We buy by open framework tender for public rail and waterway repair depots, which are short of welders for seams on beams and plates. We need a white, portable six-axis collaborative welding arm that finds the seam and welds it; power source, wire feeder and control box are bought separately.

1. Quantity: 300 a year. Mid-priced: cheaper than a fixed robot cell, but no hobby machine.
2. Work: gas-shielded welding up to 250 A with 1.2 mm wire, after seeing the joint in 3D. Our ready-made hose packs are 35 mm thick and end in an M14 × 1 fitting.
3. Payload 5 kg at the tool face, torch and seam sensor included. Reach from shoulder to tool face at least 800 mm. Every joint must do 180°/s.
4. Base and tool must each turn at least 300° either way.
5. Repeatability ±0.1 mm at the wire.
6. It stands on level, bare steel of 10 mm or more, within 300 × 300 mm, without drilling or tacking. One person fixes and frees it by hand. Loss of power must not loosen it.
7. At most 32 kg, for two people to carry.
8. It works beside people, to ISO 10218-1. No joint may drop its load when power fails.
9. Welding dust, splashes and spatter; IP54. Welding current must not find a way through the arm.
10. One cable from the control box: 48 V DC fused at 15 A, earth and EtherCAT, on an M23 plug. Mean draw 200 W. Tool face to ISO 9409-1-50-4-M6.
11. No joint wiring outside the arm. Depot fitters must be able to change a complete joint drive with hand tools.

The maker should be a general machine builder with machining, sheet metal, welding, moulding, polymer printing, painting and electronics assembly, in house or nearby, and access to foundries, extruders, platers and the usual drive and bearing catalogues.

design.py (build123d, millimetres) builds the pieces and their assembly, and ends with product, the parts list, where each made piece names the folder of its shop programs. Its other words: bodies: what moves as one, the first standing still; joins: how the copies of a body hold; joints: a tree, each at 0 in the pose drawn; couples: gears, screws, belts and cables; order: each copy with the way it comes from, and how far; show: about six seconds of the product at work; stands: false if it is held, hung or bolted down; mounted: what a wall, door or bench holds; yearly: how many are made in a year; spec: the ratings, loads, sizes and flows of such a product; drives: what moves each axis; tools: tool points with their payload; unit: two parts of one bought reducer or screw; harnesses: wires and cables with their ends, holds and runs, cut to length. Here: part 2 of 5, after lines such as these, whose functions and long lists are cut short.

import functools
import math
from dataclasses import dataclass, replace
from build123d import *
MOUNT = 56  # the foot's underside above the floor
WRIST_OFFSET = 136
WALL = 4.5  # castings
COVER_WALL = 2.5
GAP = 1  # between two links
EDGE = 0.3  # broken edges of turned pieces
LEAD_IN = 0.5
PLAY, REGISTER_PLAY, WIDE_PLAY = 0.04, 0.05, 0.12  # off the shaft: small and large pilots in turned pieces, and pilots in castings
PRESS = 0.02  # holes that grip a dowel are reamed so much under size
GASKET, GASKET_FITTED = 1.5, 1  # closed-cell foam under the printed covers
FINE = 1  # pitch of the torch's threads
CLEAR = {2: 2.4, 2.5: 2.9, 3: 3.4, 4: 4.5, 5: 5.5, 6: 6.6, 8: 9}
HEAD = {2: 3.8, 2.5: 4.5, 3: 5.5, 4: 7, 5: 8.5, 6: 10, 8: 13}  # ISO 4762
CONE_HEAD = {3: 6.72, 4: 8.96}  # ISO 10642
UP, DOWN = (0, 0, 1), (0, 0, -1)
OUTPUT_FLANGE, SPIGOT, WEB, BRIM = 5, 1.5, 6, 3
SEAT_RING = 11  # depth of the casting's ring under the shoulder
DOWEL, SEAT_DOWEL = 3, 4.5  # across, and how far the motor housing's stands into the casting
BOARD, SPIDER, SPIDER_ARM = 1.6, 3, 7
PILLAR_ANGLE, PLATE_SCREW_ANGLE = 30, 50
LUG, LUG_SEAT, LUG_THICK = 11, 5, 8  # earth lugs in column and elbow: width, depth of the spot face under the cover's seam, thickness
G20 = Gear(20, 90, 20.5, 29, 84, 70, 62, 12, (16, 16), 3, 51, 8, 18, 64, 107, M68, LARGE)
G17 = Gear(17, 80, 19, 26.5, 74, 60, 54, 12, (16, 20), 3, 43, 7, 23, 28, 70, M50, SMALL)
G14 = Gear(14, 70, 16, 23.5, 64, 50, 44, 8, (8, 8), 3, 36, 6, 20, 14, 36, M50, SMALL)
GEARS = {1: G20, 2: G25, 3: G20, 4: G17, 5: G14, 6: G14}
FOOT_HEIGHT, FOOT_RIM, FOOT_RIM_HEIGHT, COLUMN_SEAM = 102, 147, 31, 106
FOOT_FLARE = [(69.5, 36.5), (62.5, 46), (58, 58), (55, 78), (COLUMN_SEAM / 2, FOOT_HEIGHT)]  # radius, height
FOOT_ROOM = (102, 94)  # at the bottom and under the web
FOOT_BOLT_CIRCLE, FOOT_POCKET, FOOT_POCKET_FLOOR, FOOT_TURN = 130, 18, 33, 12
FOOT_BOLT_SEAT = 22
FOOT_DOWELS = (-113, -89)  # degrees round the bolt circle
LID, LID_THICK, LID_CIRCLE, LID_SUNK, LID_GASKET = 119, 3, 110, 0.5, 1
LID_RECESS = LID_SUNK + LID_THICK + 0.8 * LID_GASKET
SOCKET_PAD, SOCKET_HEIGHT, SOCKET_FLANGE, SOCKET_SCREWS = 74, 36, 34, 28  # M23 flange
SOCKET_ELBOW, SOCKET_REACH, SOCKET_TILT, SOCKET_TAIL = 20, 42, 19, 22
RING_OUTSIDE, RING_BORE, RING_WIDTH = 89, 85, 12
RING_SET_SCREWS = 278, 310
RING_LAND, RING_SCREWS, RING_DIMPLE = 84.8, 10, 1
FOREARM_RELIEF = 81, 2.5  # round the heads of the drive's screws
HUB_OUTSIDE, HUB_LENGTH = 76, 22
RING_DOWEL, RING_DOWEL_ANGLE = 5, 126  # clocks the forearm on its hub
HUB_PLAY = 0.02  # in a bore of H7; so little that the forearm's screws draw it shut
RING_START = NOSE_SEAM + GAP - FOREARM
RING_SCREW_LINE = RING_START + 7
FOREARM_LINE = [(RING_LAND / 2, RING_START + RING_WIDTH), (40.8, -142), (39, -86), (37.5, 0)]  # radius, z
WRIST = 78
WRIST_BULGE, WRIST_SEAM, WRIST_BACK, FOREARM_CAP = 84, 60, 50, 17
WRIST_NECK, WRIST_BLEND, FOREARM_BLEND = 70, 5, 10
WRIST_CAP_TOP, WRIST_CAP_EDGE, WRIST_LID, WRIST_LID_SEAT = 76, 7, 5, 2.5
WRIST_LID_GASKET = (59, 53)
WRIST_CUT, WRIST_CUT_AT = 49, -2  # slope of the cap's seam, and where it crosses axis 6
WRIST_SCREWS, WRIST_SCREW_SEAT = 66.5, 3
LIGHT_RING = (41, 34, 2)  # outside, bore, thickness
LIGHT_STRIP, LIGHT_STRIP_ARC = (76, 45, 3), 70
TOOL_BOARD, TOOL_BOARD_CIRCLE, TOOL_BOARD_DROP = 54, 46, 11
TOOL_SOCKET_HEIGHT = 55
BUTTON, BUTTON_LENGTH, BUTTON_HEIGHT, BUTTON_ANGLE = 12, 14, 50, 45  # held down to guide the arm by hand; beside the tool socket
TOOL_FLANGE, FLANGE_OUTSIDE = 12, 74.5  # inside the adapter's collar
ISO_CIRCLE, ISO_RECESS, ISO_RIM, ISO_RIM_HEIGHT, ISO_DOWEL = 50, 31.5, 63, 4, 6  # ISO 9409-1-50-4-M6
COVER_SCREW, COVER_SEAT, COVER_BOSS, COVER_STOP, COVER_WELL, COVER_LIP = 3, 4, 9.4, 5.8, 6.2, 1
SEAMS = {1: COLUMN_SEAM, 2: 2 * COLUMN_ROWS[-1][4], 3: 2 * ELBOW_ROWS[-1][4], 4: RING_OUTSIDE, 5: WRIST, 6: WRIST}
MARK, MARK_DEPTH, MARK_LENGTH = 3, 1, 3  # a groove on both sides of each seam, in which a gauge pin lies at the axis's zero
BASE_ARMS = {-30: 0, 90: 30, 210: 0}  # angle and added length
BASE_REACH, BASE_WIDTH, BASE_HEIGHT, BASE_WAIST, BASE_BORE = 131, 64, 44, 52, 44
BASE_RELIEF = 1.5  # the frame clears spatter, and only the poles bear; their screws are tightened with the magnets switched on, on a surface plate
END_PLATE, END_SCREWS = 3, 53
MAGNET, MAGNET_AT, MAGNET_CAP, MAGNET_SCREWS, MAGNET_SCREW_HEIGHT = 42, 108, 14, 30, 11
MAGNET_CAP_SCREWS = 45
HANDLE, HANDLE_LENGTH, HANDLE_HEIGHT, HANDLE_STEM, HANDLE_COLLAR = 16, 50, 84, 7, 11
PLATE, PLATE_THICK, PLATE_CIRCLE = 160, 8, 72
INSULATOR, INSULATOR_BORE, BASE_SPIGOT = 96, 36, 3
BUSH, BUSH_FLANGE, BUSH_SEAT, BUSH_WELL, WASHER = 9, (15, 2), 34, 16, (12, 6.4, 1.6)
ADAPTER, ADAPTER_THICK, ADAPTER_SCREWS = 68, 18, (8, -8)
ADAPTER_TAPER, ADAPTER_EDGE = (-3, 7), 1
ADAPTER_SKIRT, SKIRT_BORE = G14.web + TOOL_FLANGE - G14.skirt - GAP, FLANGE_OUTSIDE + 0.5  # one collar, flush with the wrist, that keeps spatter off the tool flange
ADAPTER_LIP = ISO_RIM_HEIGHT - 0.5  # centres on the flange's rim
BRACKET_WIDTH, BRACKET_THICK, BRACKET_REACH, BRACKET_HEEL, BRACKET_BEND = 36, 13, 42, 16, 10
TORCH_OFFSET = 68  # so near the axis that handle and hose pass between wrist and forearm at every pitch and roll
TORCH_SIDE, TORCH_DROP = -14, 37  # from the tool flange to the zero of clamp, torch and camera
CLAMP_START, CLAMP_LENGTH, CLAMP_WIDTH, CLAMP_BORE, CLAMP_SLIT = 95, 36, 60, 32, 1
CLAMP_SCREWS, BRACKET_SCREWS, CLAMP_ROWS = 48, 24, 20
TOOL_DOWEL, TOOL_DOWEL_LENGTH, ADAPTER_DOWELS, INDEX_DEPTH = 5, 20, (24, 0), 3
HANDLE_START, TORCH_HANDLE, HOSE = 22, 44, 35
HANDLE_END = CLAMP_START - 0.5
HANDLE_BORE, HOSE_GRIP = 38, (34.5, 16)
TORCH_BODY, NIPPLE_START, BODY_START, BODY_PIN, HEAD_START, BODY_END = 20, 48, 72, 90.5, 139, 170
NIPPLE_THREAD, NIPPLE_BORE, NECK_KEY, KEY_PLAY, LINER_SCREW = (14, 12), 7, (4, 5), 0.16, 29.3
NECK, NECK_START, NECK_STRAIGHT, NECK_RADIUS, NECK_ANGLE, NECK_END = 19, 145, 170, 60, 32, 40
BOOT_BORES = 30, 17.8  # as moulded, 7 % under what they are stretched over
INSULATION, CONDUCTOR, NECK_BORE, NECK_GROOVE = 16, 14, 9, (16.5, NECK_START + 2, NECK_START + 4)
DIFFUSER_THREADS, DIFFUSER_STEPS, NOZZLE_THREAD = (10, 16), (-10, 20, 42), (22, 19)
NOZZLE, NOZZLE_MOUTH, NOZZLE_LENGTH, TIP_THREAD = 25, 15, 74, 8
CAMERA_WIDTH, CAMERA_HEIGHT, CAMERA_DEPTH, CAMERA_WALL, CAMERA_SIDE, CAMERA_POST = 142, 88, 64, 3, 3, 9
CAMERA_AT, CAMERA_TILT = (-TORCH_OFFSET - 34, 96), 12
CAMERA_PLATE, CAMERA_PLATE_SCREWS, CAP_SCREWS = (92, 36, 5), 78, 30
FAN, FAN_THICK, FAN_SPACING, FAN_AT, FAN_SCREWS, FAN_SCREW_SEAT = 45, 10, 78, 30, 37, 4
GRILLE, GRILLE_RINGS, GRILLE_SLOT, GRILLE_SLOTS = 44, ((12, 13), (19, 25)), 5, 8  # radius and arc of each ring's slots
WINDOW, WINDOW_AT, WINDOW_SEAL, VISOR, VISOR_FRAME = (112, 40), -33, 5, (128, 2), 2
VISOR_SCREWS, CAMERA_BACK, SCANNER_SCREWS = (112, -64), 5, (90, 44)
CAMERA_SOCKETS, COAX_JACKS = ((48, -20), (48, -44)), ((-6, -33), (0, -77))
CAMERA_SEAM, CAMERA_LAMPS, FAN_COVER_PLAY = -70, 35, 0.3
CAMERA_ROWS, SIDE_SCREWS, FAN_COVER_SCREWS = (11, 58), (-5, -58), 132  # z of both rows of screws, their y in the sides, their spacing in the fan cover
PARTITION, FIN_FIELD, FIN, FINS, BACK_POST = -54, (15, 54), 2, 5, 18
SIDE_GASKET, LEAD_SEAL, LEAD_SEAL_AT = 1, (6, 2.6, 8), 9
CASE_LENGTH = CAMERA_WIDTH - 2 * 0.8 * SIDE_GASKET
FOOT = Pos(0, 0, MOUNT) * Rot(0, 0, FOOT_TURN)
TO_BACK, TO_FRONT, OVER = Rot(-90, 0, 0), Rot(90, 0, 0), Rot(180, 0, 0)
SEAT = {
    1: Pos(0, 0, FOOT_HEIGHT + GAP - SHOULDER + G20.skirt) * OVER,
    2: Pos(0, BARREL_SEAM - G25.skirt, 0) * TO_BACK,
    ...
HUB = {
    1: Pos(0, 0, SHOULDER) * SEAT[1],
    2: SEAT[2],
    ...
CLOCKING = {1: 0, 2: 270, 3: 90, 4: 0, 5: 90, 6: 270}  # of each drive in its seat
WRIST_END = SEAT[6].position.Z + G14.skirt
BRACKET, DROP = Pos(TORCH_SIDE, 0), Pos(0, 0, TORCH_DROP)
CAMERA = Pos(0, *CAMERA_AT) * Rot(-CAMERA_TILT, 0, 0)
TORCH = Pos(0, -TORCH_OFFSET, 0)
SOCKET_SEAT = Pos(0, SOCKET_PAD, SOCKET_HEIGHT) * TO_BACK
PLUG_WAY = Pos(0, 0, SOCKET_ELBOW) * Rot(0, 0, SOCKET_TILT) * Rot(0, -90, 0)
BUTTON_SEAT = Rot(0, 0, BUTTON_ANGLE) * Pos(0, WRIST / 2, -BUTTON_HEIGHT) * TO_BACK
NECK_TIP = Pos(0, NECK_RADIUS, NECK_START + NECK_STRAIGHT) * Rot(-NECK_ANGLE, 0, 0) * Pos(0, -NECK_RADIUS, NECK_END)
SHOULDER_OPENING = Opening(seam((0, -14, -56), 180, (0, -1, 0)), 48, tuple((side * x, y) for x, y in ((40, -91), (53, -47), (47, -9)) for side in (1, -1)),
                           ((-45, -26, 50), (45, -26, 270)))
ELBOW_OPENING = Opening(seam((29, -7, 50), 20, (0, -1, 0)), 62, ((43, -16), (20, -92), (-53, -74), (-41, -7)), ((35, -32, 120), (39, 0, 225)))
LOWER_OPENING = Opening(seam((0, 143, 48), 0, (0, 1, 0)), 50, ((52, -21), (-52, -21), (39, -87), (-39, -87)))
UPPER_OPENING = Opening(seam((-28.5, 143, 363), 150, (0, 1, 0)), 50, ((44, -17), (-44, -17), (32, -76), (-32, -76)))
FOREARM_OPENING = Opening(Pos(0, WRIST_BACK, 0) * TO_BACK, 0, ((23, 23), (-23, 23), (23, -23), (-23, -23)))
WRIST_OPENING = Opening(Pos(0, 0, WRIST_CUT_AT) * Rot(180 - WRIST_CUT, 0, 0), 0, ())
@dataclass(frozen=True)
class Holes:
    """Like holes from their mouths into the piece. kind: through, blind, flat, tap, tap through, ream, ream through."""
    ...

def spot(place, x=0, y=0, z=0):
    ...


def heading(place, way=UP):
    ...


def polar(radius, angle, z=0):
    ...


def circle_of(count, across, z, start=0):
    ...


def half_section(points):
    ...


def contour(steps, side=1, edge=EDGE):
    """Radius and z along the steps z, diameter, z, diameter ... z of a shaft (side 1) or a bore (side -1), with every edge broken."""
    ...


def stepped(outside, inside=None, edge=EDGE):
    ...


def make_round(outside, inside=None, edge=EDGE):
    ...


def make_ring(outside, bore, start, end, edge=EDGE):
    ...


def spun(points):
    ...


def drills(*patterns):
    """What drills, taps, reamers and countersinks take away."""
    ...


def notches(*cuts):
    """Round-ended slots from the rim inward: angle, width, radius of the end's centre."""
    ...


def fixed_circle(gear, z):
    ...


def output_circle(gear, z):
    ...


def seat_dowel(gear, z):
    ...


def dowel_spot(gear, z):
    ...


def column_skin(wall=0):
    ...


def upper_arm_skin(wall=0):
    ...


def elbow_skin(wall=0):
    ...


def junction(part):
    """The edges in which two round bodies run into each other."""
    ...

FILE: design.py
@functools.cache
def forearm_skin(wall=0):
    line = [(r - wall, z) for r, z in FOREARM_LINE]
    end, top = WRIST / 2 - wall, WRIST_BACK + FOREARM_CAP - wall
    with BuildPart() as part:
        with BuildSketch(Plane.YZ):
            with BuildLine():
                Spline(*line)
                Polyline(line[-1], (0, 0), (0, RING_START), (line[0][0], RING_START), line[0])
            make_face()
        revolve(axis=Axis.Z)
        with BuildSketch(Plane.ZY) as barrel:
            with BuildLine():
                ThreePointArc((end, -WRIST_SEAM), (WRIST_BULGE / 2 - wall, -4), (end - 1.5, top - 2))
                Polyline((end - 1.5, top - 2), (end - 12, top), (0, top), (0, -WRIST_SEAM), (end, -WRIST_SEAM))
            make_face()
            fillet(barrel.vertices().sort_by_distance((end - 1.5, top - 2, 0))[0], 8 - wall)
        revolve(axis=Axis.Y)
        fillet(junction(part), FOREARM_BLEND + wall)
    return part.part


@functools.cache
def wrist_skin(wall=0):
    face, radius, neck = WRIST_OFFSET - WRIST_SEAM - GAP, WRIST / 2 - wall, WRIST_NECK / 2 - wall
    with BuildPart() as part:
        with Locations((0, 0, WRIST_END)):
            Cylinder(radius, WRIST_END + WRIST_CAP_TOP, rotation=(0, 0, -90), align=(Align.CENTER, Align.CENTER, Align.MAX))
        with BuildSketch(Plane.ZY):
            with BuildLine():
                Polyline((radius, face), (0, face), (0, 0), (neck, 0), (neck, face - 30))
                Spline((neck, face - 30), (radius, face), tangents=((0, 1), (0, 1)))
            make_face()
        revolve(axis=Axis.Y)
        fillet(junction(part), WRIST_BLEND + wall)
    return part.part


# ================================================================ what the castings share
def seat_pad(gear):
    """The metal that a drive is seated in."""
    return make_round([-SEAT_RING, gear.outside + 10, gear.skirt + 5], edge=0)


def seat_bore(gear):
    return [-SEAT_RING - 0.5, gear.motor.barrel + 0.6, 0, gear.outside, gear.skirt]


def seat_holes(axis):
    gear, frame = GEARS[axis], SEAT[axis] * Rot(0, 0, CLOCKING[axis])
    return [Holes(fixed_circle(gear, 0), DOWN, gear.screw, SEAT_RING, "tap through").at(frame), Holes(seat_dowel(gear, 0), DOWN, DOWEL, SEAT_DOWEL + 1, "ream").at(frame)]


def zero_mark(axis, on_hub=False):
    """Angle, width and radius of the groove, in the drive's own frame."""
    return 270 + FOOT_TURN * on_hub if axis == 1 else 90, MARK, SEAMS[axis] / 2 - MARK_DEPTH + MARK / 2


def zero_groove(axis, on_hub=False):
    with BuildPart() as part:
        extrude(Pos(0, 0, GEARS[axis].skirt + GAP / 2) * notches(zero_mark(axis, on_hub)), MARK_LENGTH + GAP / 2, both=True)
    return part.part


def hub_pad(gear):
    """The cup that takes a drive's output."""
    wide, narrow, back = gear.outside / 2 + 7, gear.output / 2 + 6, gear.web + WEB + 1.5
    return spun([(0, gear.skirt - 5), (wide + 0.5, gear.skirt - 5), (wide, gear.relief_top + 5), (narrow + 3, gear.relief_top + 5), (narrow, gear.relief_top + 8), (narrow - 0.5, back), (0, back)])


def hub_bore(gear):
    return [gear.skirt + GAP, gear.outside + 1.5, gear.relief_top, gear.output, gear.web, gear.hub + 2, gear.web + WEB + 2]


def hub_holes(gear):
    return [Holes(output_circle(gear, gear.web), UP, CLEAR[gear.screw], WEB + 1.5),
            Holes(dowel_spot(gear, gear.web), UP, DOWEL, WEB + 1.5, "ream through"),
            Holes(output_circle(gear, gear.web + WEB + 3), DOWN, gear.screw + 4, 3, "flat")]


def bored(steps):
    return spun([(0, steps[0]), *contour(steps, -1, LEAD_IN), (0, steps[-1])])


def seat_cuts(axis):
    return [SEAT[axis] * bored(seat_bore(GEARS[axis])), SEAT[axis] * zero_groove(axis), *drills(*seat_holes(axis))]


def hub_cuts(axis):
    return [HUB[axis] * bored(hub_bore(GEARS[axis])), HUB[axis] * zero_groove(axis, True), *drills(*(holes.at(HUB[axis]) for holes in hub_holes(GEARS[axis])))]


def cover_side(opening, lift=0):
    """All that lies on the cover's side of its seam, lifted off the seam by so much."""
    fold, rise = -lift * math.tan(math.radians(opening.rise / 2)), polar(90, opening.rise)
    with BuildPart() as part:
        with BuildSketch(Plane.YZ):
            Polygon((-140, lift), *[(fold, lift)] * bool(opening.rise), (fold + rise[0], lift + rise[1]), (fold + rise[0], 110), (-140, 110), align=None)
        extrude(amount=90, both=True)
    return opening.place * part.part


def bosses(opening, start, end):
    return [opening.place * Pos(x, y) * make_round([start, COVER_BOSS, end], edge=0) for x, y in opening.screws]


def cover_holes(opening):
    return Holes([(x, y, 0) for x, y in opening.screws], DOWN, COVER_SCREW, 7, "tap").at(opening.place)


def earth_lugs(opening):
    with BuildPart() as part:
        with BuildSketch(Plane.XY.offset(-LUG_SEAT - LUG_THICK)):
            for x, y, _ in opening.lugs:
                SlotCenterPoint((x + math.copysign(LUG / 2, x), y), (x, y), LUG)
        extrude(amount=LUG_THICK + 1.5)
    return [opening.place * lug for lug in part.solids()]


def lug_holes(opening):
    """Spot faces and threads, which are masked against the paint."""
    mouths = lambda z: [(x, y, z) for x, y, _ in opening.lugs]
    return [Holes(mouths(0), DOWN, LUG + 2, LUG_SEAT, "flat").at(opening.place), Holes(mouths(-LUG_SEAT), DOWN, 4, LUG_THICK, "tap through").at(opening.place)]


def cover_stops(opening, across, start, end):
    return [Pos(x, y) * make_round([start, across, end], edge=0) for x, y in opening.screws]


def well_notches(skin, opening):
    """Where a screw's well runs out through the dome, its lip is cut back until it is thick enough."""
    dome = opening.place.inverse() * skin()
    above = lambda point: max(dome.find_intersection_points(Axis(point, UP)), key=lambda hit: hit[0].Z)
    with BuildPart() as part:
        for centre in map(Vector, opening.screws):
            normal = above(centre)[1]
            out = Vector(normal.X, normal.Y).normalized()
            lip = above(centre + out * (COVER_WELL / 2 + COVER_LIP))[0]
            with BuildSketch(Plane((centre.X, centre.Y, max(round(lip.Z, 1), COVER_SEAT)), x_dir=out)):
                SlotCenterPoint((COVER_WELL / 2, 0), (0, 0), COVER_WELL + 0.4)
            extrude(amount=60)
    return [opening.place * notch for notch in part.solids()]


def make_cover(skin, opening):
    """A shell whose screws draw collars down onto the casting, which sets the gasket's squeeze."""
    seats = [(x, y, COVER_SEAT) for x, y in opening.screws]
    with BuildPart() as room:
        add(skin(COVER_WALL))
        add(bosses(opening, -5, 60), mode=Mode.SUBTRACT)
    with BuildPart() as part:
        add(skin())
        add(room.part, mode=Mode.SUBTRACT)
        add(cover_side(opening, GASKET_FITTED), mode=Mode.INTERSECT)
        add([opening.place * stop for stop in cover_stops(opening, COVER_STOP, 0, GASKET)])
        add(drills(Holes(seats, UP, COVER_WELL, 60).at(opening.place), Holes(seats, DOWN, CLEAR[COVER_SCREW], COVER_SEAT).at(opening.place)), mode=Mode.SUBTRACT)
        if opening.rise:
            add(well_notches(skin, opening), mode=Mode.SUBTRACT)
    return part.part


def rim_faces(casting, opening):
    """The machined faces of a seam with clearance holes, in the seam's own frame: the flat one, then the rising one."""
    faces = (opening.place.inverse() * casting).faces().filter_by(GeomType.PLANE)
    normals = [Vector(heading(Rot(angle, 0, 0))) for angle in sorted({0, opening.rise})]
    flat, *rising = [min((f for f in faces if f.normal_at().dot(n) > 0.9999 and abs(f.center().dot(n)) < 0.01), key=lambda f: f.center().length) for n in normals]
    return [(flat - cover_stops(opening, COVER_STOP + 0.4, -1, 1)).face(), *rising]


def make_gasket(casting, opening):
    """Cut to the casting's rim, and folded with it."""
    leaves = [Solid.extrude(face, face.normal_at() * GASKET) for face in rim_faces(casting, opening)]
    if opening.rise:
        mitre = Plane((0, 0, 0), z_dir=heading(Rot(opening.rise / 2, 0, 0), (0, 1, 0)))
        leaves = [leaves[0].split(mitre, Keep.BOTTOM), leaves[1].split(mitre, Keep.TOP)]
    with BuildPart() as part:
        add(leaves)
    return part.part


# ================================================================ foot
def foot_outline(stock=0):
    """Half section of the casting, with machining stock on both ends."""
    ceiling = HUB[1].position.Z - G20.web - WEB - 1.5
    rim, top, low, high = FOOT_RIM / 2, FOOT_FLARE[-1][0], FOOT_ROOM[0] / 2, FOOT_ROOM[1] / 2
    with BuildSketch(Plane.XZ) as sketch:
        with BuildLine():
            Spline((rim - 0.7, FOOT_RIM_HEIGHT), *FOOT_FLARE, tangents=((-0.05, 1), (-0.08, 1)))
            Polyline(FOOT_FLARE[-1], *[(top - 0.2, FOOT_HEIGHT + stock)] * bool(stock), (0, FOOT_HEIGHT + stock), (0, ceiling), (high, ceiling), (low, 0),
                     *[(low + 0.1, -stock), (rim + 0.1, -stock)] * bool(stock), (rim, 0), (rim - 0.7, FOOT_RIM_HEIGHT))
        make_face()
        fillet(sketch.vertices().sort_by_distance((high, ceiling, 0))[0], 6)
    return sketch.sketch


def socket_pad(stock=0):
    top, inner = SOCKET_HEIGHT + SOCKET_FLANGE / 2 + 1, FOOT_ROOM[0] / 2 + 1
    with BuildPart() as part:
        for z, width, face in ((-stock, SOCKET_FLANGE + 6, SOCKET_PAD + 1.5 * stock), (top, SOCKET_FLANGE + 2, SOCKET_PAD + 0.75 * stock)):
            with BuildSketch(Plane.XY.offset(z)):
                with Locations((0, (inner + face) / 2)):
                    Rectangle(width, face - inner)
        loft()
    return part.part


def foot_bolts(z):
    return circle_of(4, FOOT_BOLT_CIRCLE, z, 45)


def foot_dowels(z):
    return [polar(FOOT_BOLT_CIRCLE / 2 + 2, angle, z) for angle in FOOT_DOWELS]


def socket_screws(z):
    return circle_of(4, SOCKET_SCREWS, z, 45 + SOCKET_TILT)


def foot_holes():
    return {"bolts": Holes(foot_bolts(0), UP, CLEAR[8], FOOT_POCKET_FLOOR),
            "dowels": Holes(foot_dowels(0), UP, 6, 9, "ream"),
            "lid": Holes(circle_of(4, LID_CIRCLE, LID_RECESS), UP, 3, 6, "tap"),
            "heads": Holes(foot_bolts(FOOT_POCKET_FLOOR), DOWN, HEAD[8] + 0.5, FOOT_POCKET_FLOOR - FOOT_BOLT_SEAT, "flat"),
            "cable": Holes([(0, 0, 0)], DOWN, 18, 28).at(SOCKET_SEAT),
            "socket": Holes(socket_screws(0), DOWN, 3, 7, "tap").at(SOCKET_SEAT)}


def make_foot():
    with BuildPart() as part:
        revolve(foot_outline(), Axis.Z)
        add(socket_pad())
        pockets = notches(*((45 + 90 * k, FOOT_POCKET, FOOT_BOLT_CIRCLE / 2) for k in range(4)))
        extrude(Pos(0, 0, FOOT_POCKET_FLOOR) * pockets, FOOT_HEIGHT, mode=Mode.SUBTRACT)
        add(make_round([0, LID + 0.5, LID_RECESS], edge=0), mode=Mode.SUBTRACT)
        add(hub_cuts(1) + drills(*foot_holes().values()), mode=Mode.SUBTRACT)
    return part.part


def foot_lid_holes():
    return Holes(circle_of(4, LID_CIRCLE, 0), UP, CLEAR[3], LID_THICK, cone=CONE_HEAD[3])


def make_foot_lid():
    with BuildPart() as part:
        with BuildSketch():
            Circle(LID / 2)
        extrude(amount=LID_THICK)
        add(drills(foot_lid_holes()), mode=Mode.SUBTRACT)
    return part.part


def make_foot_gasket():
    with BuildPart() as part:
        add(make_ring(LID, FOOT_ROOM[0], 0, LID_GASKET, 0))
        add(drills(replace(foot_lid_holes(), cone=0)), mode=Mode.SUBTRACT)
    return part.part


# ================================================================ column, upper arm and elbow
def hollow(skin, pads, openings=()):
    """The room that the sand core leaves in a link."""
    with BuildPart() as part:
        add(skin(WALL))
        add(pads, mode=Mode.SUBTRACT)
        for opening in openings:
            add(bosses(opening, -12, 2), mode=Mode.SUBTRACT)
    return part.part


def column_room():
    return hollow(column_skin, [SEAT[axis] * seat_pad(GEARS[axis]) for axis in (1, 2)] + earth_lugs(SHOULDER_OPENING), [SHOULDER_OPENING])


@functools.cache
def make_column():
    with BuildPart() as part:
        add(column_skin())
        add(column_room(), mode=Mode.SUBTRACT)
        add(cover_side(SHOULDER_OPENING), mode=Mode.SUBTRACT)
        add(seat_cuts(1) + seat_cuts(2) + drills(cover_holes(SHOULDER_OPENING), *lug_holes(SHOULDER_OPENING)), mode=Mode.SUBTRACT)
    return part.part


def upper_arm_room():
    return hollow(upper_arm_skin, [HUB[axis] * hub_pad(GEARS[axis]) for axis in (2, 3)], [LOWER_OPENING, UPPER_OPENING])


@functools.cache
def make_upper_arm():
    with BuildPart() as part:
        add(upper_arm_skin())
        add(upper_arm_room(), mode=Mode.SUBTRACT)
        add([cover_side(LOWER_OPENING), cover_side(UPPER_OPENING)], mode=Mode.SUBTRACT)
        add(hub_cuts(2) + hub_cuts(3) + drills(cover_holes(LOWER_OPENING), cover_holes(UPPER_OPENING)), mode=Mode.SUBTRACT)
    return part.part


def elbow_room():
    return hollow(elbow_skin, [SEAT[axis] * seat_pad(GEARS[axis]) for axis in (3, 4)] + earth_lugs(ELBOW_OPENING), [ELBOW_OPENING])


@functools.cache
def make_elbow_housing():
    with BuildPart() as part:
        add(elbow_skin())
        add(elbow_room(), mode=Mode.SUBTRACT)
        add(cover_side(ELBOW_OPENING), mode=Mode.SUBTRACT)
        add(seat_cuts(3) + seat_cuts(4) + drills(cover_holes(ELBOW_OPENING), *lug_holes(ELBOW_OPENING)), mode=Mode.SUBTRACT)
    return part.part


# ================================================================ forearm
def ring_holes(across, z, d, depth, kind="through", cone=0, angles=range(0, 360, 360 // RING_SCREWS)):
    """The radial holes in and under the blue ring."""
    return [Holes([polar(across / 2, angle, z)], polar(-1, angle), d, depth, kind, cone) for angle in angles]


def ring_dowel_hole(across, z, d, depth, kind="ream through"):
    return Holes([polar(across / 2, RING_DOWEL_ANGLE, z)], polar(-1, RING_DOWEL_ANGLE), d, depth, kind)


def forearm_hub_steps():
    start = G17.ring_top + G17.screw + 1
    end = start + HUB_LENGTH
    return [start, HUB_OUTSIDE - HUB_PLAY, end], [start, G17.output, G17.web, G17.hub + 2, G17.web + WEB, HUB_OUTSIDE - 10, end]


def forearm_hub_holes():
    return [Holes(output_circle(G17, G17.web), UP, CLEAR[3], WEB), Holes(dowel_spot(G17, G17.web), UP, DOWEL, WEB, "ream through")]


def forearm_hub_side_holes():
    z, wall = RING_SCREW_LINE - HUB[4].position.Z, (HUB_OUTSIDE - G17.output) / 2 + 0.5
    return [*ring_holes(HUB_OUTSIDE, z, 3, wall, "tap through"), ring_dowel_hole(HUB_OUTSIDE, z, RING_DOWEL - PRESS, wall)]


def make_forearm_hub():
    with BuildPart() as part:
        revolve(stepped(*forearm_hub_steps()), Axis.Z)
        add(drills(*forearm_hub_holes(), *forearm_hub_side_holes()), mode=Mode.SUBTRACT)
    return part.part


def forearm_ring_steps():
    return [RING_START, RING_OUTSIDE, RING_START + RING_WIDTH], [RING_START, RING_BORE, RING_START + RING_WIDTH]


def ring_set_screws(across, d, depth, kind="flat"):
    return ring_holes(across, RING_START + RING_WIDTH / 2, d, depth, kind, angles=RING_SET_SCREWS)


def forearm_ring_holes():
    return ring_set_screws(RING_OUTSIDE, 3, 2.5, "tap through")


def make_forearm_ring():
    with BuildPart() as part:
        revolve(stepped(*forearm_ring_steps()), Axis.Z)
        add([HUB[4] * zero_groove(4, True), *drills(*forearm_ring_holes())], mode=Mode.SUBTRACT)
    return part.part


def forearm_bore():
    floor = HUB[4].position.Z + forearm_hub_steps()[0][-1]
    return [RING_START, FOREARM_RELIEF[0], RING_START + FOREARM_RELIEF[1], HUB_OUTSIDE, floor, HUB_OUTSIDE - 6, floor + 5.5]


def forearm_holes():
    return [*ring_holes(RING_LAND, RING_SCREW_LINE, CLEAR[3], 5, cone=CONE_HEAD[3] + 0.4), ring_dowel_hole(RING_LAND, RING_SCREW_LINE, RING_DOWEL, 5),
            *(replace(dimple, point=118) for dimple in ring_set_screws(RING_LAND, 3, RING_DIMPLE - 0.2, "blind"))]


def forearm_room():
    return hollow(forearm_skin, [SEAT[5] * seat_pad(G14), make_round([RING_START - 5, RING_OUTSIDE, forearm_bore()[-1] - 0.5], edge=0)], [FOREARM_OPENING])


@functools.cache
def make_forearm():
    with BuildPart() as part:
        add(forearm_skin())
        add(forearm_room(), mode=Mode.SUBTRACT)
        add(cover_side(FOREARM_OPENING), mode=Mode.SUBTRACT)
        add(bored(forearm_bore()), mode=Mode.SUBTRACT)
        add(seat_cuts(5) + drills(cover_holes(FOREARM_OPENING), *forearm_holes()), mode=Mode.SUBTRACT)
    return part.part


# ================================================================ wrist
def wrist_screws(z):
    return circle_of(2, WRIST_SCREWS, z)


def wrist_holes():
    return [Holes(wrist_screws(WRIST_SCREW_SEAT - 14), UP, 7.4, 14, "flat"), Holes(wrist_screws(WRIST_SCREW_SEAT), UP, 2.5, 7, "tap")]


def wrist_room():
    cup = make_round([G14.skirt - 5, WRIST, G14.web + WEB + 1.5], edge=0)
    posts = [Pos(*p) * make_round([-2, 7, 12], edge=0) for p in wrist_screws(WRIST_SCREW_SEAT)]
    return hollow(wrist_skin, [HUB[5] * cup, SEAT[6] * seat_pad(G14), *posts])


@functools.cache
def make_wrist_housing():
    with BuildPart() as part:
        add(wrist_skin())
        add(wrist_room(), mode=Mode.SUBTRACT)
        add(cover_side(WRIST_OPENING), mode=Mode.SUBTRACT)
        add(hub_cuts(5) + seat_cuts(6) + drills(*wrist_holes()), mode=Mode.SUBTRACT)
    return part.part


def make_wrist_gasket():
    stretch, outside, inside = 1 / math.cos(math.radians(WRIST_CUT)), WRIST / 2 - 0.6, WRIST / 2 - WALL
    with BuildPart() as part:
        with BuildSketch():
            Ellipse(outside + 0.5, outside * stretch)
            Ellipse(inside, inside * stretch, mode=Mode.SUBTRACT)
            with Locations(*wrist_screws(0)):
                SlotOverall(15, 7, rotation=90, mode=Mode.SUBTRACT)
        extrude(amount=GASKET)
    return part.part


def tool_board_screws(z):
    return circle_of(3, TOOL_BOARD_CIRCLE, z, PILLAR_ANGLE + 15)


def light_spots(z):
    """Four under the ring, and one under the strip."""
    return [*circle_of(4, (LIGHT_RING[0] + LIGHT_RING[1]) / 2, z, 15), (0, -LIGHT_STRIP[1] / 2 - 1.7, z)]


def wrist_lid_screws(z):
    return circle_of(3, WRIST_SCREWS, z, 90)


def wrist_shell(keep):
    """Cap and lid share one outline, and part under the lid's bevel."""
    top, radius = -WRIST_CAP_TOP, WRIST / 2
    ceiling = top + WRIST_LID + COVER_WALL
    with BuildPart() as part:
        with BuildSketch(Plane.XZ) as wall:
            Polygon((0, top), (radius - 3, top), (radius + 1, top + WRIST_CAP_EDGE), (radius + 1, top + 14), (radius, top + 18), (radius, 50),
                    (radius - 3, 50), (radius - 3, ceiling + 4), (radius - 6, ceiling), (0, ceiling), align=None)
            fillet(wall.vertices().filter_by(lambda v: v.X > radius - 4 and v.Y <= top + WRIST_CAP_EDGE), 4)
        revolve(axis=Axis.Z)
        split(bisect_by=Plane.XY.offset(top + WRIST_LID), keep=keep)
    return part.part


def make_wrist_cap():
    deck, board, seat = WRIST_LID - WRIST_CAP_TOP, TOOL_BOARD_DROP - WRIST_CAP_TOP, WRIST_SCREW_SEAT
    socket = Pos(0, WRIST / 2, -TOOL_SOCKET_HEIGHT) * TO_BACK
    with BuildPart() as part:
        add(wrist_shell(Keep.TOP))
        add([Pos(*p) * make_round([deck + 1, 7.6, 10], edge=0) for p in wrist_screws(0)])
        add([Pos(*p) * make_round([1, 6.4, 9], edge=0) for p in wrist_lid_screws(deck)])
        add([socket * make_round([-7, 13, 1], edge=0), BUTTON_SEAT * make_round([-7, BUTTON + 4, 1], edge=0)])
        add(cover_side(WRIST_OPENING, GASKET_FITTED), mode=Mode.INTERSECT)
        add([Pos(*p) * make_round([-16, 6.4, 0], edge=0) for p in wrist_screws(seat)])
        add([Pos(*p) * make_round([deck + 1, 6, board], edge=0) for p in tool_board_screws(0)])
        add(make_ring(WRIST_LID_GASKET[0] + 0.4, WRIST_LID_GASKET[1] - 0.4, deck, deck + GASKET_FITTED, 0), mode=Mode.SUBTRACT)
        add(drills(Holes(wrist_screws(deck), UP, 5.2, seat - 14 - deck, "flat"), Holes(wrist_screws(seat), DOWN, CLEAR[2.5], 14), Holes(light_spots(deck), UP, 3, COVER_WALL),
                   Holes(wrist_lid_screws(deck), UP, 1.7, 8, "flat"), Holes(tool_board_screws(board), DOWN, 1.7, board - deck),
                   Holes([(0, 0, 1)], DOWN, 8.2, 9).at(socket), Holes([(0, 0, 1)], DOWN, BUTTON + 0.2, 9).at(BUTTON_SEAT)), mode=Mode.SUBTRACT)
    return part.part


def light_strip_outline(room=0):
    outside, bore, _ = LIGHT_STRIP
    with BuildSketch() as sketch:
        Circle(outside / 2 + 15 * room)
        Circle(bore / 2 - room, mode=Mode.SUBTRACT)
        with Locations((0, 2 * room)):
            Polygon((0, 0), *(polar(outside, 270 + side * LIGHT_STRIP_ARC / 2)[:2] for side in (-1, 1)), align=None, mode=Mode.INTERSECT)
    return sketch.sketch


def make_wrist_lid():
    top, under = -WRIST_CAP_TOP, WRIST_LID - WRIST_CAP_TOP
    with BuildPart() as part:
        add(wrist_shell(Keep.BOTTOM))
        add(make_ring(LIGHT_RING[0] + 0.4, LIGHT_RING[1] - 0.4, top, top + LIGHT_RING[2], 0), mode=Mode.SUBTRACT)
        extrude(Pos(0, 0, under) * light_strip_outline(0.2), -LIGHT_STRIP[2], mode=Mode.SUBTRACT)
        add(drills(Holes(wrist_lid_screws(top), UP, 4.8, WRIST_LID_SEAT, "flat"), Holes(wrist_lid_screws(top), UP, 2.6, WRIST_LID),
                   Holes(light_spots(top)[:4], UP, 3, WRIST_LID)), mode=Mode.SUBTRACT)
    return part.part


def make_wrist_lid_gasket():
    return make_ring(*WRIST_LID_GASKET, 0, GASKET, 0)


def make_light_strip():
    with BuildPart() as part:
        extrude(light_strip_outline(), LIGHT_STRIP[2])
    return part.part


def make_light_ring():
    return make_ring(*LIGHT_RING[:2], 0, LIGHT_RING[2], 0)


def make_tool_board():
    with BuildPart() as part:
        with BuildSketch():
            Circle(TOOL_BOARD / 2)
        extrude(amount=BOARD)
        add(drills(Holes(tool_board_screws(BOARD), DOWN, 2.7, BOARD)), mode=Mode.SUBTRACT)
    return part.part


def tool_flange_steps():
    face = G14.web + TOOL_FLANGE
    return [G14.skirt + GAP, FLANGE_OUTSIDE, face - ISO_RIM_HEIGHT, ISO_RIM - PLAY, face], [*hub_bore(G14)[:5], ISO_RECESS, face]


def tool_flange_holes():
    face = G14.web + TOOL_FLANGE
    return [Holes(output_circle(G14, face), DOWN, 6, TOOL_FLANGE - WEB, "flat"), Holes(output_circle(G14, G14.web + WEB), DOWN, CLEAR[3], WEB),
            Holes(circle_of(4, ISO_CIRCLE, face, 45), DOWN, 6, 8.6, "tap"), Holes([(ISO_CIRCLE / 2, 0, face)], DOWN, ISO_DOWEL, 7, "ream"),
            Holes(dowel_spot(G14, G14.web), UP, DOWEL, 5, "ream")]

def make_tool_flange():
    with BuildPart() as part:
        revolve(stepped(*tool_flange_steps()), Axis.Z)
        add(drills(*tool_flange_holes()), mode=Mode.SUBTRACT)
    return part.part


# ================================================================ magnetic base
def arm(angle):
    return Rot(0, 0, angle) * Pos(BASE_ARMS[angle], 0)


def base_outline():
    corner = (BASE_WAIST - BASE_WIDTH / 2 * math.sin(math.radians(60))) * 2
    slot, half, room = MAGNET_AT - MAGNET / 2 - 7, BASE_WIDTH / 2, MAGNET / 2 + 0.15
    prong = lambda added, side: [(corner - added, side * half), (BASE_REACH, side * half), (BASE_REACH, side * room), (slot, side * room)]
    with BuildSketch() as sketch:
        Polygon(*(spot(arm(angle), x, y)[:2] for angle, added in BASE_ARMS.items() for x, y in prong(added, -1) + prong(added, 1)[::-1]), align=None)
        fillet(sketch.vertices().filter_by(lambda v: math.hypot(v.X, v.Y) < BASE_REACH), 6.5)
    return sketch.sketch


def end_screws(x):
    return [(x, side * END_SCREWS / 2, (BASE_RELIEF + BASE_HEIGHT) / 2) for side in (1, -1)]


def magnet_screws(side, y):
    return [(MAGNET_AT + k * MAGNET_SCREWS / 2, side * y, MAGNET_SCREW_HEIGHT) for k in (1, -1)]


def plate_screws(z):
    return circle_of(6, PLATE_CIRCLE, z)


def base_bush_holes():
    return [Holes(plate_screws(BASE_RELIEF), UP, d, top - BASE_RELIEF, "flat") for d, top in ((BUSH, BASE_HEIGHT + EDGE), (BUSH_WELL, BUSH_SEAT))]


def base_side_holes():
    one_arm = [Holes(end_screws(BASE_REACH), (-1, 0, 0), 3, 9, "tap"),
               *(Holes(magnet_screws(side, BASE_WIDTH / 2), (0, -side, 0), CLEAR[4], (BASE_WIDTH - MAGNET) / 2) for side in (1, -1))]
    return [holes.at(arm(angle)) for angle in BASE_ARMS for holes in one_arm]


def make_base_frame():
    with BuildPart() as part:
        extrude(Pos(0, 0, BASE_RELIEF) * base_outline(), BASE_HEIGHT - BASE_RELIEF)
        Hole(BASE_BORE / 2)
        add(drills(*base_bush_holes(), *base_side_holes()), mode=Mode.SUBTRACT)
    return part.part


def end_plate_holes():
    return Holes(circle_of(2, END_SCREWS, END_PLATE), DOWN, CLEAR[3], END_PLATE, cone=CONE_HEAD[3])


def make_end_plate():
    with BuildPart() as part:
        with BuildSketch():
            RectangleRounded(BASE_WIDTH, BASE_HEIGHT - BASE_RELIEF, 2)
        extrude(amount=END_PLATE)
        add(drills(end_plate_holes()), mode=Mode.SUBTRACT)
    return part.part


def base_insulator_steps():
    start, end = BASE_HEIGHT - BASE_SPIGOT, MOUNT - PLATE_THICK
    return [start, BASE_BORE - WIDE_PLAY, BASE_HEIGHT, INSULATOR, end], [start, INSULATOR_BORE, end]


def base_insulator_holes():
    return Holes(plate_screws(BASE_HEIGHT), UP, BUSH, MOUNT - PLATE_THICK - BASE_HEIGHT)


def make_base_insulator():
    with BuildPart() as part:
        revolve(stepped(*base_insulator_steps()), Axis.Z)
        add(drills(base_insulator_holes()), mode=Mode.SUBTRACT)
    return part.part


def make_insulating_bush():
    across, thick = BUSH_FLANGE
    return make_round([-thick, across, 0, BUSH - 0.2, 13], [-thick, WASHER[1], 13])


def base_plate_steps():
    under = MOUNT - PLATE_THICK
    return [under - BASE_SPIGOT, INSULATOR_BORE - WIDE_PLAY, under, PLATE, MOUNT], None


def base_plate_holes():
    return [Holes(plate_screws(MOUNT), DOWN, 6, PLATE_THICK, "tap through"), Holes(foot_bolts(0), DOWN, 8, PLATE_THICK, "tap through").at(FOOT),
            Holes(foot_dowels(0), DOWN, 6 - PRESS, PLATE_THICK, "ream through").at(FOOT)]


def make_base_plate():
    with BuildPart() as part:
        revolve(stepped(*base_plate_steps()), Axis.Z)
        add(drills(*base_plate_holes()), mode=Mode.SUBTRACT)
    return part.part


def magnet_holes():
    return [Holes(magnet_screws(side, MAGNET / 2), (0, -side, 0), 4, 7, "tap") for side in (1, -1)]


def make_magnet():
    with BuildPart() as part:
        with BuildSketch(Plane((MAGNET_AT, 0, 0))):
            RectangleRounded(MAGNET, MAGNET, 2)
        extrude(amount=BASE_HEIGHT)
        add(drills(*magnet_holes(), Holes([(MAGNET_AT, 0, BASE_HEIGHT)], DOWN, 30.4, 20.2, "flat")), mode=Mode.SUBTRACT)
    return part.part


def make_magnet_cap():
    wells = Holes(circle_of(2, MAGNET_CAP_SCREWS, BASE_HEIGHT + MAGNET_CAP, 135), DOWN, HEAD[3] + 1, 3.2, "flat").at(Pos(MAGNET_AT, 0))
    with BuildPart() as part:
        with BuildSketch(Plane((MAGNET_AT, 0, BASE_HEIGHT))):
            RectangleRounded(MAGNET, MAGNET, 2)
            Circle(HANDLE_STEM / 2 + 0.05, mode=Mode.SUBTRACT)
        extrude(amount=MAGNET_CAP)
        chamfer(part.faces().sort_by(Axis.Z)[-1].outer_wire().edges(), 0.8)
        add(drills(wells), mode=Mode.SUBTRACT)
        add([place * make_screw("ISO4762", 3, 8) for place in wells.places(wells.depth)])
    return part.part


def make_magnet_handle():
    with BuildPart() as part:
        add(make_round([BASE_HEIGHT - 20, 30, BASE_HEIGHT - 0.2, HANDLE_STEM, HANDLE_HEIGHT - HANDLE / 2 - 3, HANDLE_COLLAR, HANDLE_HEIGHT]))
        add(Pos(0, 0, HANDLE_HEIGHT) * TO_BACK * make_round([-HANDLE_LENGTH / 2, HANDLE, HANDLE_LENGTH / 2], edge=2))
    return part.part


def make_base_socket():
    with BuildPart() as part:
        with BuildSketch():
            Circle(SOCKET_FLANGE / 2)
            with Locations(*socket_screws(0)):
                Circle(CLEAR[3] / 2, mode=Mode.SUBTRACT)
        extrude(amount=3)
        add(make_round([-SOCKET_TAIL, 17.5, 1, 21, SOCKET_ELBOW + 11], edge=1))
        add(PLUG_WAY * make_round([0, 13.5, 14, 19, SOCKET_REACH - 12, 23, SOCKET_REACH]))
    return part.part


def make_plug(steps, mouth, *hexagons):
    """hexagons: width across flats, start and end."""
    with BuildPart() as part:
        revolve(stepped(steps, edge=0.8), Axis.Z)
        for flats, start, end in hexagons:
            with BuildSketch(Plane.XY.offset(start)):
                Circle(flats)
                RegularPolygon(flats / 2, 6, major_radius=False, mode=Mode.SUBTRACT)
            extrude(amount=end - start, mode=Mode.SUBTRACT)
        add(drills(mouth), mode=Mode.SUBTRACT)
    return part.part


def make_base_plug():
    return make_plug([-10, 28, 10, 23, 14, 27, 52, 22, 56, 24, 66, 17, 76], Holes([(0, 0, -10)], UP, 23, 10, "flat"), (25, 2, 10), (24, 26, 40), (22, 56, 66))


# ================================================================ torch
def tool_adapter_contour():
    wide, narrow = WRIST / 2, ADAPTER / 2
    return [(wide - EDGE, -ADAPTER_SKIRT), (wide, EDGE - ADAPTER_SKIRT), *zip((wide, narrow), ADAPTER_TAPER), (narrow, ADAPTER_THICK - ADAPTER_EDGE), (narrow - ADAPTER_EDGE, ADAPTER_THICK)]


def bracket_feet(z):
    return [(0, y, z) for y in ADAPTER_SCREWS]


def bracket_dowels(z):
    return [(side * ADAPTER_DOWELS[0] / 2, ADAPTER_DOWELS[1], z) for side in (1, -1)]


def tool_adapter_holes():
    screws = circle_of(4, ISO_CIRCLE, ADAPTER_THICK, 45)
    return [Holes(screws, DOWN, CLEAR[6], ADAPTER_THICK), Holes(screws, DOWN, 11, 9, "flat"), Holes(bracket_feet(ADAPTER_THICK), DOWN, 6, 14, "tap").at(BRACKET),
            Holes([(ISO_CIRCLE / 2, 0, ADAPTER_THICK)], DOWN, ISO_DOWEL - PRESS, ADAPTER_THICK, "ream through"),
            Holes(bracket_dowels(ADAPTER_THICK), DOWN, TOOL_DOWEL - PRESS, TOOL_DOWEL_LENGTH / 2 + 1, "ream").at(BRACKET)]


def make_tool_adapter():
    with BuildPart() as part:
        revolve(half_section([(0, -ADAPTER_SKIRT), *tool_adapter_contour(), (0, ADAPTER_THICK)]), Axis.Z)
        add(make_round([-ADAPTER_SKIRT, SKIRT_BORE, -ADAPTER_LIP], edge=0), mode=Mode.SUBTRACT)
        add(spun([(0, -ADAPTER_LIP), (ISO_RIM / 2 + LEAD_IN, -ADAPTER_LIP), (ISO_RIM / 2, LEAD_IN - ADAPTER_LIP), (ISO_RIM / 2, 0), (0, 0)]), mode=Mode.SUBTRACT)
        add([HUB[6] * zero_groove(6, True), *drills(*tool_adapter_holes())], mode=Mode.SUBTRACT)
    return part.part


def clamp_rows(spacing, y):
    return [(x * spacing / 2, y, CLAMP_START + CLAMP_LENGTH / 2 + z * CLAMP_ROWS / 2) for x in (1, -1) for z in (1, -1)]


def clamp_dowels(y):
    """Both locate the clamp on the bracket; the second stands on into the torch, and clocks it."""
    return clamp_rows(0, y)[:2]


def cap_dowel(y):
    return [(CLAMP_SCREWS / 2, y, CLAMP_START + CLAMP_LENGTH / 2)]


def torch_bracket_outline():
    top, back, end = ADAPTER_THICK + BRACKET_THICK, BRACKET_THICK - BRACKET_REACH, TORCH_DROP + CLAMP_START + CLAMP_LENGTH
    with BuildSketch(Plane.YZ) as sketch:
        Polygon((BRACKET_HEEL, ADAPTER_THICK), (BRACKET_HEEL, top), (back, top), (back, end), (-BRACKET_REACH, end), (-BRACKET_REACH, ADAPTER_THICK), align=None)
        fillet(sketch.vertices().sort_by_distance((back, top, 0))[0], BRACKET_BEND)
        fillet(sketch.vertices().sort_by_distance((-BRACKET_REACH, ADAPTER_THICK, 0))[0], BRACKET_BEND + BRACKET_THICK)
    return sketch.sketch


def torch_bracket_holes():
    return [Holes(bracket_feet(ADAPTER_THICK), UP, CLEAR[6], BRACKET_THICK), Holes(bracket_dowels(ADAPTER_THICK), UP, TOOL_DOWEL, BRACKET_THICK, "ream through"),
            Holes(clamp_rows(BRACKET_SCREWS, -BRACKET_REACH), (0, 1, 0), CLEAR[5], BRACKET_THICK).at(DROP),
            Holes(clamp_dowels(-BRACKET_REACH), (0, 1, 0), TOOL_DOWEL, BRACKET_THICK, "ream through").at(DROP)]


def make_torch_bracket():
    with BuildPart() as part:
        extrude(torch_bracket_outline(), BRACKET_WIDTH / 2, both=True)
        add(drills(*torch_bracket_holes()), mode=Mode.SUBTRACT)
    return part.part


def clamp_outline(near, far):
    """Clamp and cap butt on the dowel's side, which fixes the camera's place, and close on the torch across the slit."""
    with BuildSketch(Plane.XY.offset(CLAMP_START)) as sketch:
        with Locations((0, -(near + far) / 2)):
            Rectangle(CLAMP_WIDTH, far - near)
        with Locations(TORCH):
            Circle(CLAMP_BORE / 2, mode=Mode.SUBTRACT)
            Rectangle(CLAMP_WIDTH, CLAMP_SLIT, align=(Align.MAX, Align.CENTER), mode=Mode.SUBTRACT)
        fillet(sketch.vertices(), 1)
    return sketch.sketch


def torch_clamp_holes():
    back, way, thick = -BRACKET_REACH, (0, -1, 0), TORCH_OFFSET - BRACKET_REACH
    return [Holes(clamp_rows(BRACKET_SCREWS, back), way, 5, 8, "tap"), Holes(clamp_rows(CLAMP_SCREWS, back), way, CLEAR[5], thick),
            Holes(clamp_dowels(back), way, TOOL_DOWEL - PRESS, thick - CLAMP_BORE / 2 + 0.3, "ream through"), Holes(cap_dowel(back), way, TOOL_DOWEL - PRESS, thick, "ream through")]


def make_torch_clamp():
    with BuildPart() as part:
        extrude(clamp_outline(BRACKET_REACH, TORCH_OFFSET), CLAMP_LENGTH)
        add(drills(*torch_clamp_holes()), mode=Mode.SUBTRACT)
    return part.part


def cap_screws(y):
    return [(x * CAP_SCREWS / 2, y, CAMERA_PLATE[1] / 2) for x in (1, -1)]


def clamp_cap_holes():
    return [Holes(clamp_rows(CLAMP_SCREWS, -TORCH_OFFSET), (0, -1, 0), 5, 11.5, "tap"), Holes(cap_dowel(-TORCH_OFFSET), (0, -1, 0), TOOL_DOWEL, 7, "ream"),
            Holes(cap_screws(CAMERA_PLATE[2]), (0, 1, 0), 4, 9, "tap").at(CAMERA)]


def make_clamp_cap():
    with BuildPart() as part:
        extrude(clamp_outline(TORCH_OFFSET, -CAMERA_AT[0]), CLAMP_LENGTH)
        split(bisect_by=Plane(CAMERA * Pos(0, CAMERA_PLATE[2], 0) * TO_BACK))
        add(drills(*clamp_cap_holes()), mode=Mode.SUBTRACT)
    return part.part


def torch_handle_steps():
    return [HANDLE_START, TORCH_HANDLE, HANDLE_END], [HANDLE_START, HANDLE_BORE, HANDLE_END]


def handle_screw(across):
    return [(0, -across / 2, CLAMP_START - 10)]


def torch_handle_holes():
    return [Holes(handle_screw(TORCH_HANDLE), (0, 1, 0), CLEAR[3], 4, cone=CONE_HEAD[3] + 0.4)]


def make_torch_handle():
    with BuildPart() as part:
        revolve(stepped(*torch_handle_steps()), Axis.Z)
        add(drills(*torch_handle_holes()), mode=Mode.SUBTRACT)
    return part.part


def make_hose_grip():
    return make_ring(HANDLE_BORE + 1, HOSE_GRIP[0], HANDLE_START, HANDLE_START + HOSE_GRIP[1])


def body_pin(across):
    return [(0, across / 2, BODY_PIN)]


def torch_insulator_steps():
    return [BODY_START, HANDLE_BORE - WIDE_PLAY, HANDLE_END, CLAMP_BORE, HEAD_START], [BODY_START, TORCH_BODY, HEAD_START]


def torch_insulator_holes():
    """The handle's screw and the clamp's dowel end in the laminate; the body's pin is live, and the handle covers it."""
    return [Holes(handle_screw(HANDLE_BORE), (0, 1, 0), 3, 6, "tap"), Holes(body_pin(HANDLE_BORE), (0, -1, 0), DOWEL, (HANDLE_BORE - TORCH_BODY) / 2 + 0.5, "ream through"),
            Holes(clamp_dowels(CLAMP_BORE / 2)[1:], (0, -1, 0), TOOL_DOWEL, INDEX_DEPTH + 0.5, "flat")]


def make_torch_insulator():
    with BuildPart() as part:
        revolve(stepped(*torch_insulator_steps()), Axis.Z)
        add(drills(*torch_insulator_holes()), mode=Mode.SUBTRACT)
    return part.part


def torch_body_steps():
    thread, length = NIPPLE_THREAD
    return ([BODY_START, TORCH_BODY - PLAY, HEAD_START, CLAMP_BORE, BODY_END],
            [BODY_START, thread - FINE, BODY_START + length + 3.5, NECK_BORE, NECK_START, NECK, BODY_END])


def torch_body_holes():
    return [Holes(body_pin(TORCH_BODY), (0, -1, 0), DOWEL - PRESS, INDEX_DEPTH, "ream"),
            Holes([(0, CLAMP_BORE / 2, NECK_START + z) for z in (9, 19)], (0, -1, 0), 5, 7.5, "tap through")]


def make_torch_body():
    with BuildPart() as part:
        revolve(stepped(*torch_body_steps()), Axis.Z)
        with BuildSketch(Plane.XZ):
            with Locations((0, BODY_END)):
                SlotCenterToCenter(2 * NECK_KEY[1], NECK_KEY[0], rotation=90)
        extrude(amount=CLAMP_BORE, mode=Mode.SUBTRACT)
        add(drills(*torch_body_holes(), Holes([(0, 0, BODY_START)], UP, NIPPLE_THREAD[0], NIPPLE_THREAD[1] + 1.5, "flat")), mode=Mode.SUBTRACT)
    return part.part


def along_neck(outside, bore, start, past):
    with BuildPart() as part:
        with BuildLine(Plane.YZ):
            Line((0, start), (0, NECK_START + NECK_STRAIGHT))
            bend = CenterArc((NECK_RADIUS, NECK_START + NECK_STRAIGHT), NECK_RADIUS, 180, -NECK_ANGLE)
            Line(bend @ 1, spot(NECK_TIP, 0, 0, past)[1:])
        with BuildSketch(Plane.XY.offset(start)):
            Circle(outside / 2)
            Circle(bore / 2, mode=Mode.SUBTRACT)
        sweep()
    return part.part


def make_neck_conductor():
    with BuildPart() as part:
        add(along_neck(CONDUCTOR, NECK_BORE, BODY_END, 0))
        add(make_ring(NECK - PLAY, NECK_BORE, NECK_START, BODY_END + 2))
        with Locations((0, -NECK / 2 - 1, BODY_END)):
            Box(NECK_KEY[0] - KEY_PLAY, 6, NECK_KEY[1], align=(Align.CENTER, Align.CENTER, Align.MAX))
        add([make_ring(NECK, *NECK_GROOVE, 0), NECK_TIP * make_round([DIFFUSER_STEPS[0] - 2, DIFFUSER_THREADS[0], 0], edge=0)], mode=Mode.SUBTRACT)
    return part.part


def make_neck_insulation():
    return along_neck(INSULATION, CONDUCTOR, BODY_END + 2, 0)


def make_neck_jacket():
    return along_neck(NECK, INSULATION, BODY_END + 4, -2)


def make_neck_boot():
    """It covers the body's live head, from the insulator to the neck's jacket."""
    start, end = HEAD_START - 7, BODY_END + 10
    return make_round([start, CLAMP_BORE + 3, BODY_END + 2, NECK + 3, end], [start, BOOT_BORES[0], BODY_END, BOOT_BORES[1], end])


def make_wire_liner():
    return along_neck(4, 1.6, NIPPLE_START, DIFFUSER_STEPS[2] - TIP_THREAD)


def gas_diffuser_steps():
    start, shoulder, end = DIFFUSER_STEPS
    return [start, DIFFUSER_THREADS[0], 0, DIFFUSER_THREADS[1], shoulder, 11, end], [start, 5, end]


def gas_way():
    """Round the liner, up to the gas holes."""
    start, shoulder, _ = DIFFUSER_STEPS
    return Holes([(0, 0, start)], UP, 6, shoulder + 6 - start, "blind")


def liner_screw(radius):
    return Holes([polar(radius, 45, LINER_SCREW)], polar(-1, 45), 3, 4, "tap through")


def gas_diffuser_holes():
    return [*(Holes([polar(5.5, angle, DIFFUSER_STEPS[1] + 4.5)], polar(-1, angle), 2, 4) for angle in range(0, 360, 90)), liner_screw(5.5)]


def make_gas_diffuser():
    with BuildPart() as part:
        revolve(stepped(*gas_diffuser_steps()), Axis.Z)
        add(drills(Holes([(0, 0, DIFFUSER_STEPS[2])], DOWN, 6, TIP_THREAD + 2, "flat"), gas_way(), *gas_diffuser_holes()), mode=Mode.SUBTRACT)
    return part.part


def make_contact_tip():
    seat, end = DIFFUSER_STEPS[2], NOZZLE_LENGTH - 2
    return spun([(0.7, seat - TIP_THREAD), (3, seat - TIP_THREAD), (3, seat), (4, seat), (4, end - 10), (2.2, end), (0.7, end)])


def make_nozzle_insulator():
    shoulder = DIFFUSER_STEPS[1]
    return make_round([0, NOZZLE + 1.5, 4, NOZZLE_THREAD[0], shoulder + 1.5], [0, DIFFUSER_THREADS[1], shoulder, 11.4, shoulder + 1.5])


def gas_nozzle_contours():
    radius, mouth, taper, bore = NOZZLE / 2, NOZZLE_MOUTH / 2, NOZZLE_LENGTH - 24, (NOZZLE_THREAD[0] - FINE) / 2
    return ([(radius - EDGE, 4), (radius, 4 + EDGE), (radius, taper), (mouth + 1.5, NOZZLE_LENGTH - EDGE), (mouth + 1.5 - EDGE, NOZZLE_LENGTH)],
            [(bore + 0.7, 4), (bore, 4.7), (bore, taper - 4), (mouth, taper + 6), (mouth, NOZZLE_LENGTH - EDGE), (mouth + EDGE, NOZZLE_LENGTH)])


def make_gas_nozzle():
    outside, inside = gas_nozzle_contours()
    with BuildPart() as part:
        revolve(half_section(outside + inside[::-1]), Axis.Z)
        add(drills(Holes([(0, 0, 4)], UP, *NOZZLE_THREAD, "flat")), mode=Mode.SUBTRACT)
    return part.part


def make_hose_nipple():
    """The pack's hose and, round it, the strands of its welding cables are crimped in the ferrule; gas flows in that hose, round the liner."""
    thread, length = NIPPLE_THREAD
    with BuildPart() as part:
        revolve(stepped([NIPPLE_START, 18, BODY_START, thread, BODY_START + length]), Axis.Z)
        with BuildSketch(Plane.XY.offset(BODY_START)):
            RegularPolygon(19 / 2, 6, major_radius=False)
        extrude(amount=-7)
        with Locations((0, 0, NIPPLE_START)):
            Hole(NIPPLE_BORE / 2, BODY_START + length - NIPPLE_START)
    return part.part


# ================================================================ seam camera
def camera_plate_screws(y):
    return [(x * CAMERA_PLATE_SCREWS / 2, y, z) for x in (1, -1) for z in (14, 28)]


def camera_plate_holes():
    return [Holes(camera_plate_screws(0), (0, 1, 0), CLEAR[4], CAMERA_PLATE[2]), Holes(cap_screws(0), (0, 1, 0), CLEAR[4], CAMERA_PLATE[2], cone=CONE_HEAD[4] + 0.4)]


def make_camera_plate():
    width, length, thick = CAMERA_PLATE
    with BuildPart() as part:
        with BuildSketch(Plane.XZ):
            with Locations((0, length / 2)):
                RectangleRounded(width, length, 3)
        extrude(amount=-thick)
        add(drills(*camera_plate_holes()), mode=Mode.SUBTRACT)
    return part.part


def camera_section():
    """Outline and hollow of the case's extrusion, as y and z."""
    back, post, deep, root = -CAMERA_BACK, -CAMERA_POST, CAMERA_DEPTH, PARTITION - CAMERA_WALL
    pitch = (FIN_FIELD[1] - FIN_FIELD[0] + FIN) / (FINS + 1)
    tops = [FIN_FIELD[1] - k * pitch for k in range(FINS + 1)]
    channels = [(y, round(z, 2)) for top in tops for y, z in ((CAMERA_SEAM, top), (root, top), (root, top - pitch + FIN), (CAMERA_SEAM, top - pitch + FIN))]
    return ([(-1, 0), (0, 1), (0, deep), (CAMERA_SEAM, deep), *channels, (CAMERA_SEAM, 0.5), (CAMERA_SEAM + 0.5, 0)],
            [(post, CAMERA_WALL), (post, BACK_POST), (back, BACK_POST), (back, deep + post), (post, deep + post), (post, deep - CAMERA_WALL),
             (PARTITION, deep - CAMERA_WALL), (PARTITION, CAMERA_WALL)])


def camera_posts(x):
    return [(x, y, z) for y in SIDE_SCREWS for z in CAMERA_ROWS]


def visor_screws(z):
    return [(x * VISOR_SCREWS[0] / 2, y, z) for x in (1, -1) for y in (-CAMERA_POST / 2, VISOR_SCREWS[1])]


def scanner_screws(y):
    return [(x * SCANNER_SCREWS[0] / 2, y, SCANNER_SCREWS[1]) for x in (1, -1)]


def fan_cover_screws(y, rows=CAMERA_ROWS):
    return [(x * FAN_COVER_SCREWS / 2, y, z) for z in rows for x in (1, -1)]


def camera_lamps(z):
    return [(CAMERA_LAMPS, y, z) for _, y in CAMERA_SOCKETS]


def grille_slots():
    """Centre, radius, start and arc of each slot, on the cover's outer face."""
    return [((x * FAN_SPACING / 2, FAN_AT), radius, 360 * (k + 0.5) / GRILLE_SLOTS - arc / 2, arc) for x in (1, -1) for radius, arc in GRILLE_RINGS for k in range(GRILLE_SLOTS)]


def camera_window(z, wider=0):
    with BuildSketch(Plane.XY.offset(z)) as sketch:
        with Locations((0, WINDOW_AT)):
            RectangleRounded(WINDOW[0] + 2 * wider, WINDOW[1] + 2 * wider, 8 + wider)
    return sketch.sketch


def camera_case_holes():
    return [*(Holes(camera_posts(x * CASE_LENGTH / 2), (-x, 0, 0), 3, 8, "tap") for x in (1, -1)),
            Holes(camera_plate_screws(0), (0, -1, 0), 4, CAMERA_POST, "tap through"), Holes(scanner_screws(0), (0, -1, 0), CLEAR[4], CAMERA_BACK),
            Holes([(*p, 0) for p in CAMERA_SOCKETS], UP, 12.2, CAMERA_WALL), Holes([(*COAX_JACKS[0], 0)], UP, 6.5, CAMERA_WALL),
            Holes(camera_lamps(0), UP, 3, CAMERA_WALL), Holes(visor_screws(CAMERA_DEPTH), DOWN, 3, 7, "tap"),
            Holes(fan_cover_screws(CAMERA_SEAM), (0, 1, 0), 3, 8, "tap"), Holes([(0, CAMERA_SEAM, LEAD_SEAL_AT)], (0, 1, 0), LEAD_SEAL[0], PARTITION - CAMERA_SEAM)]
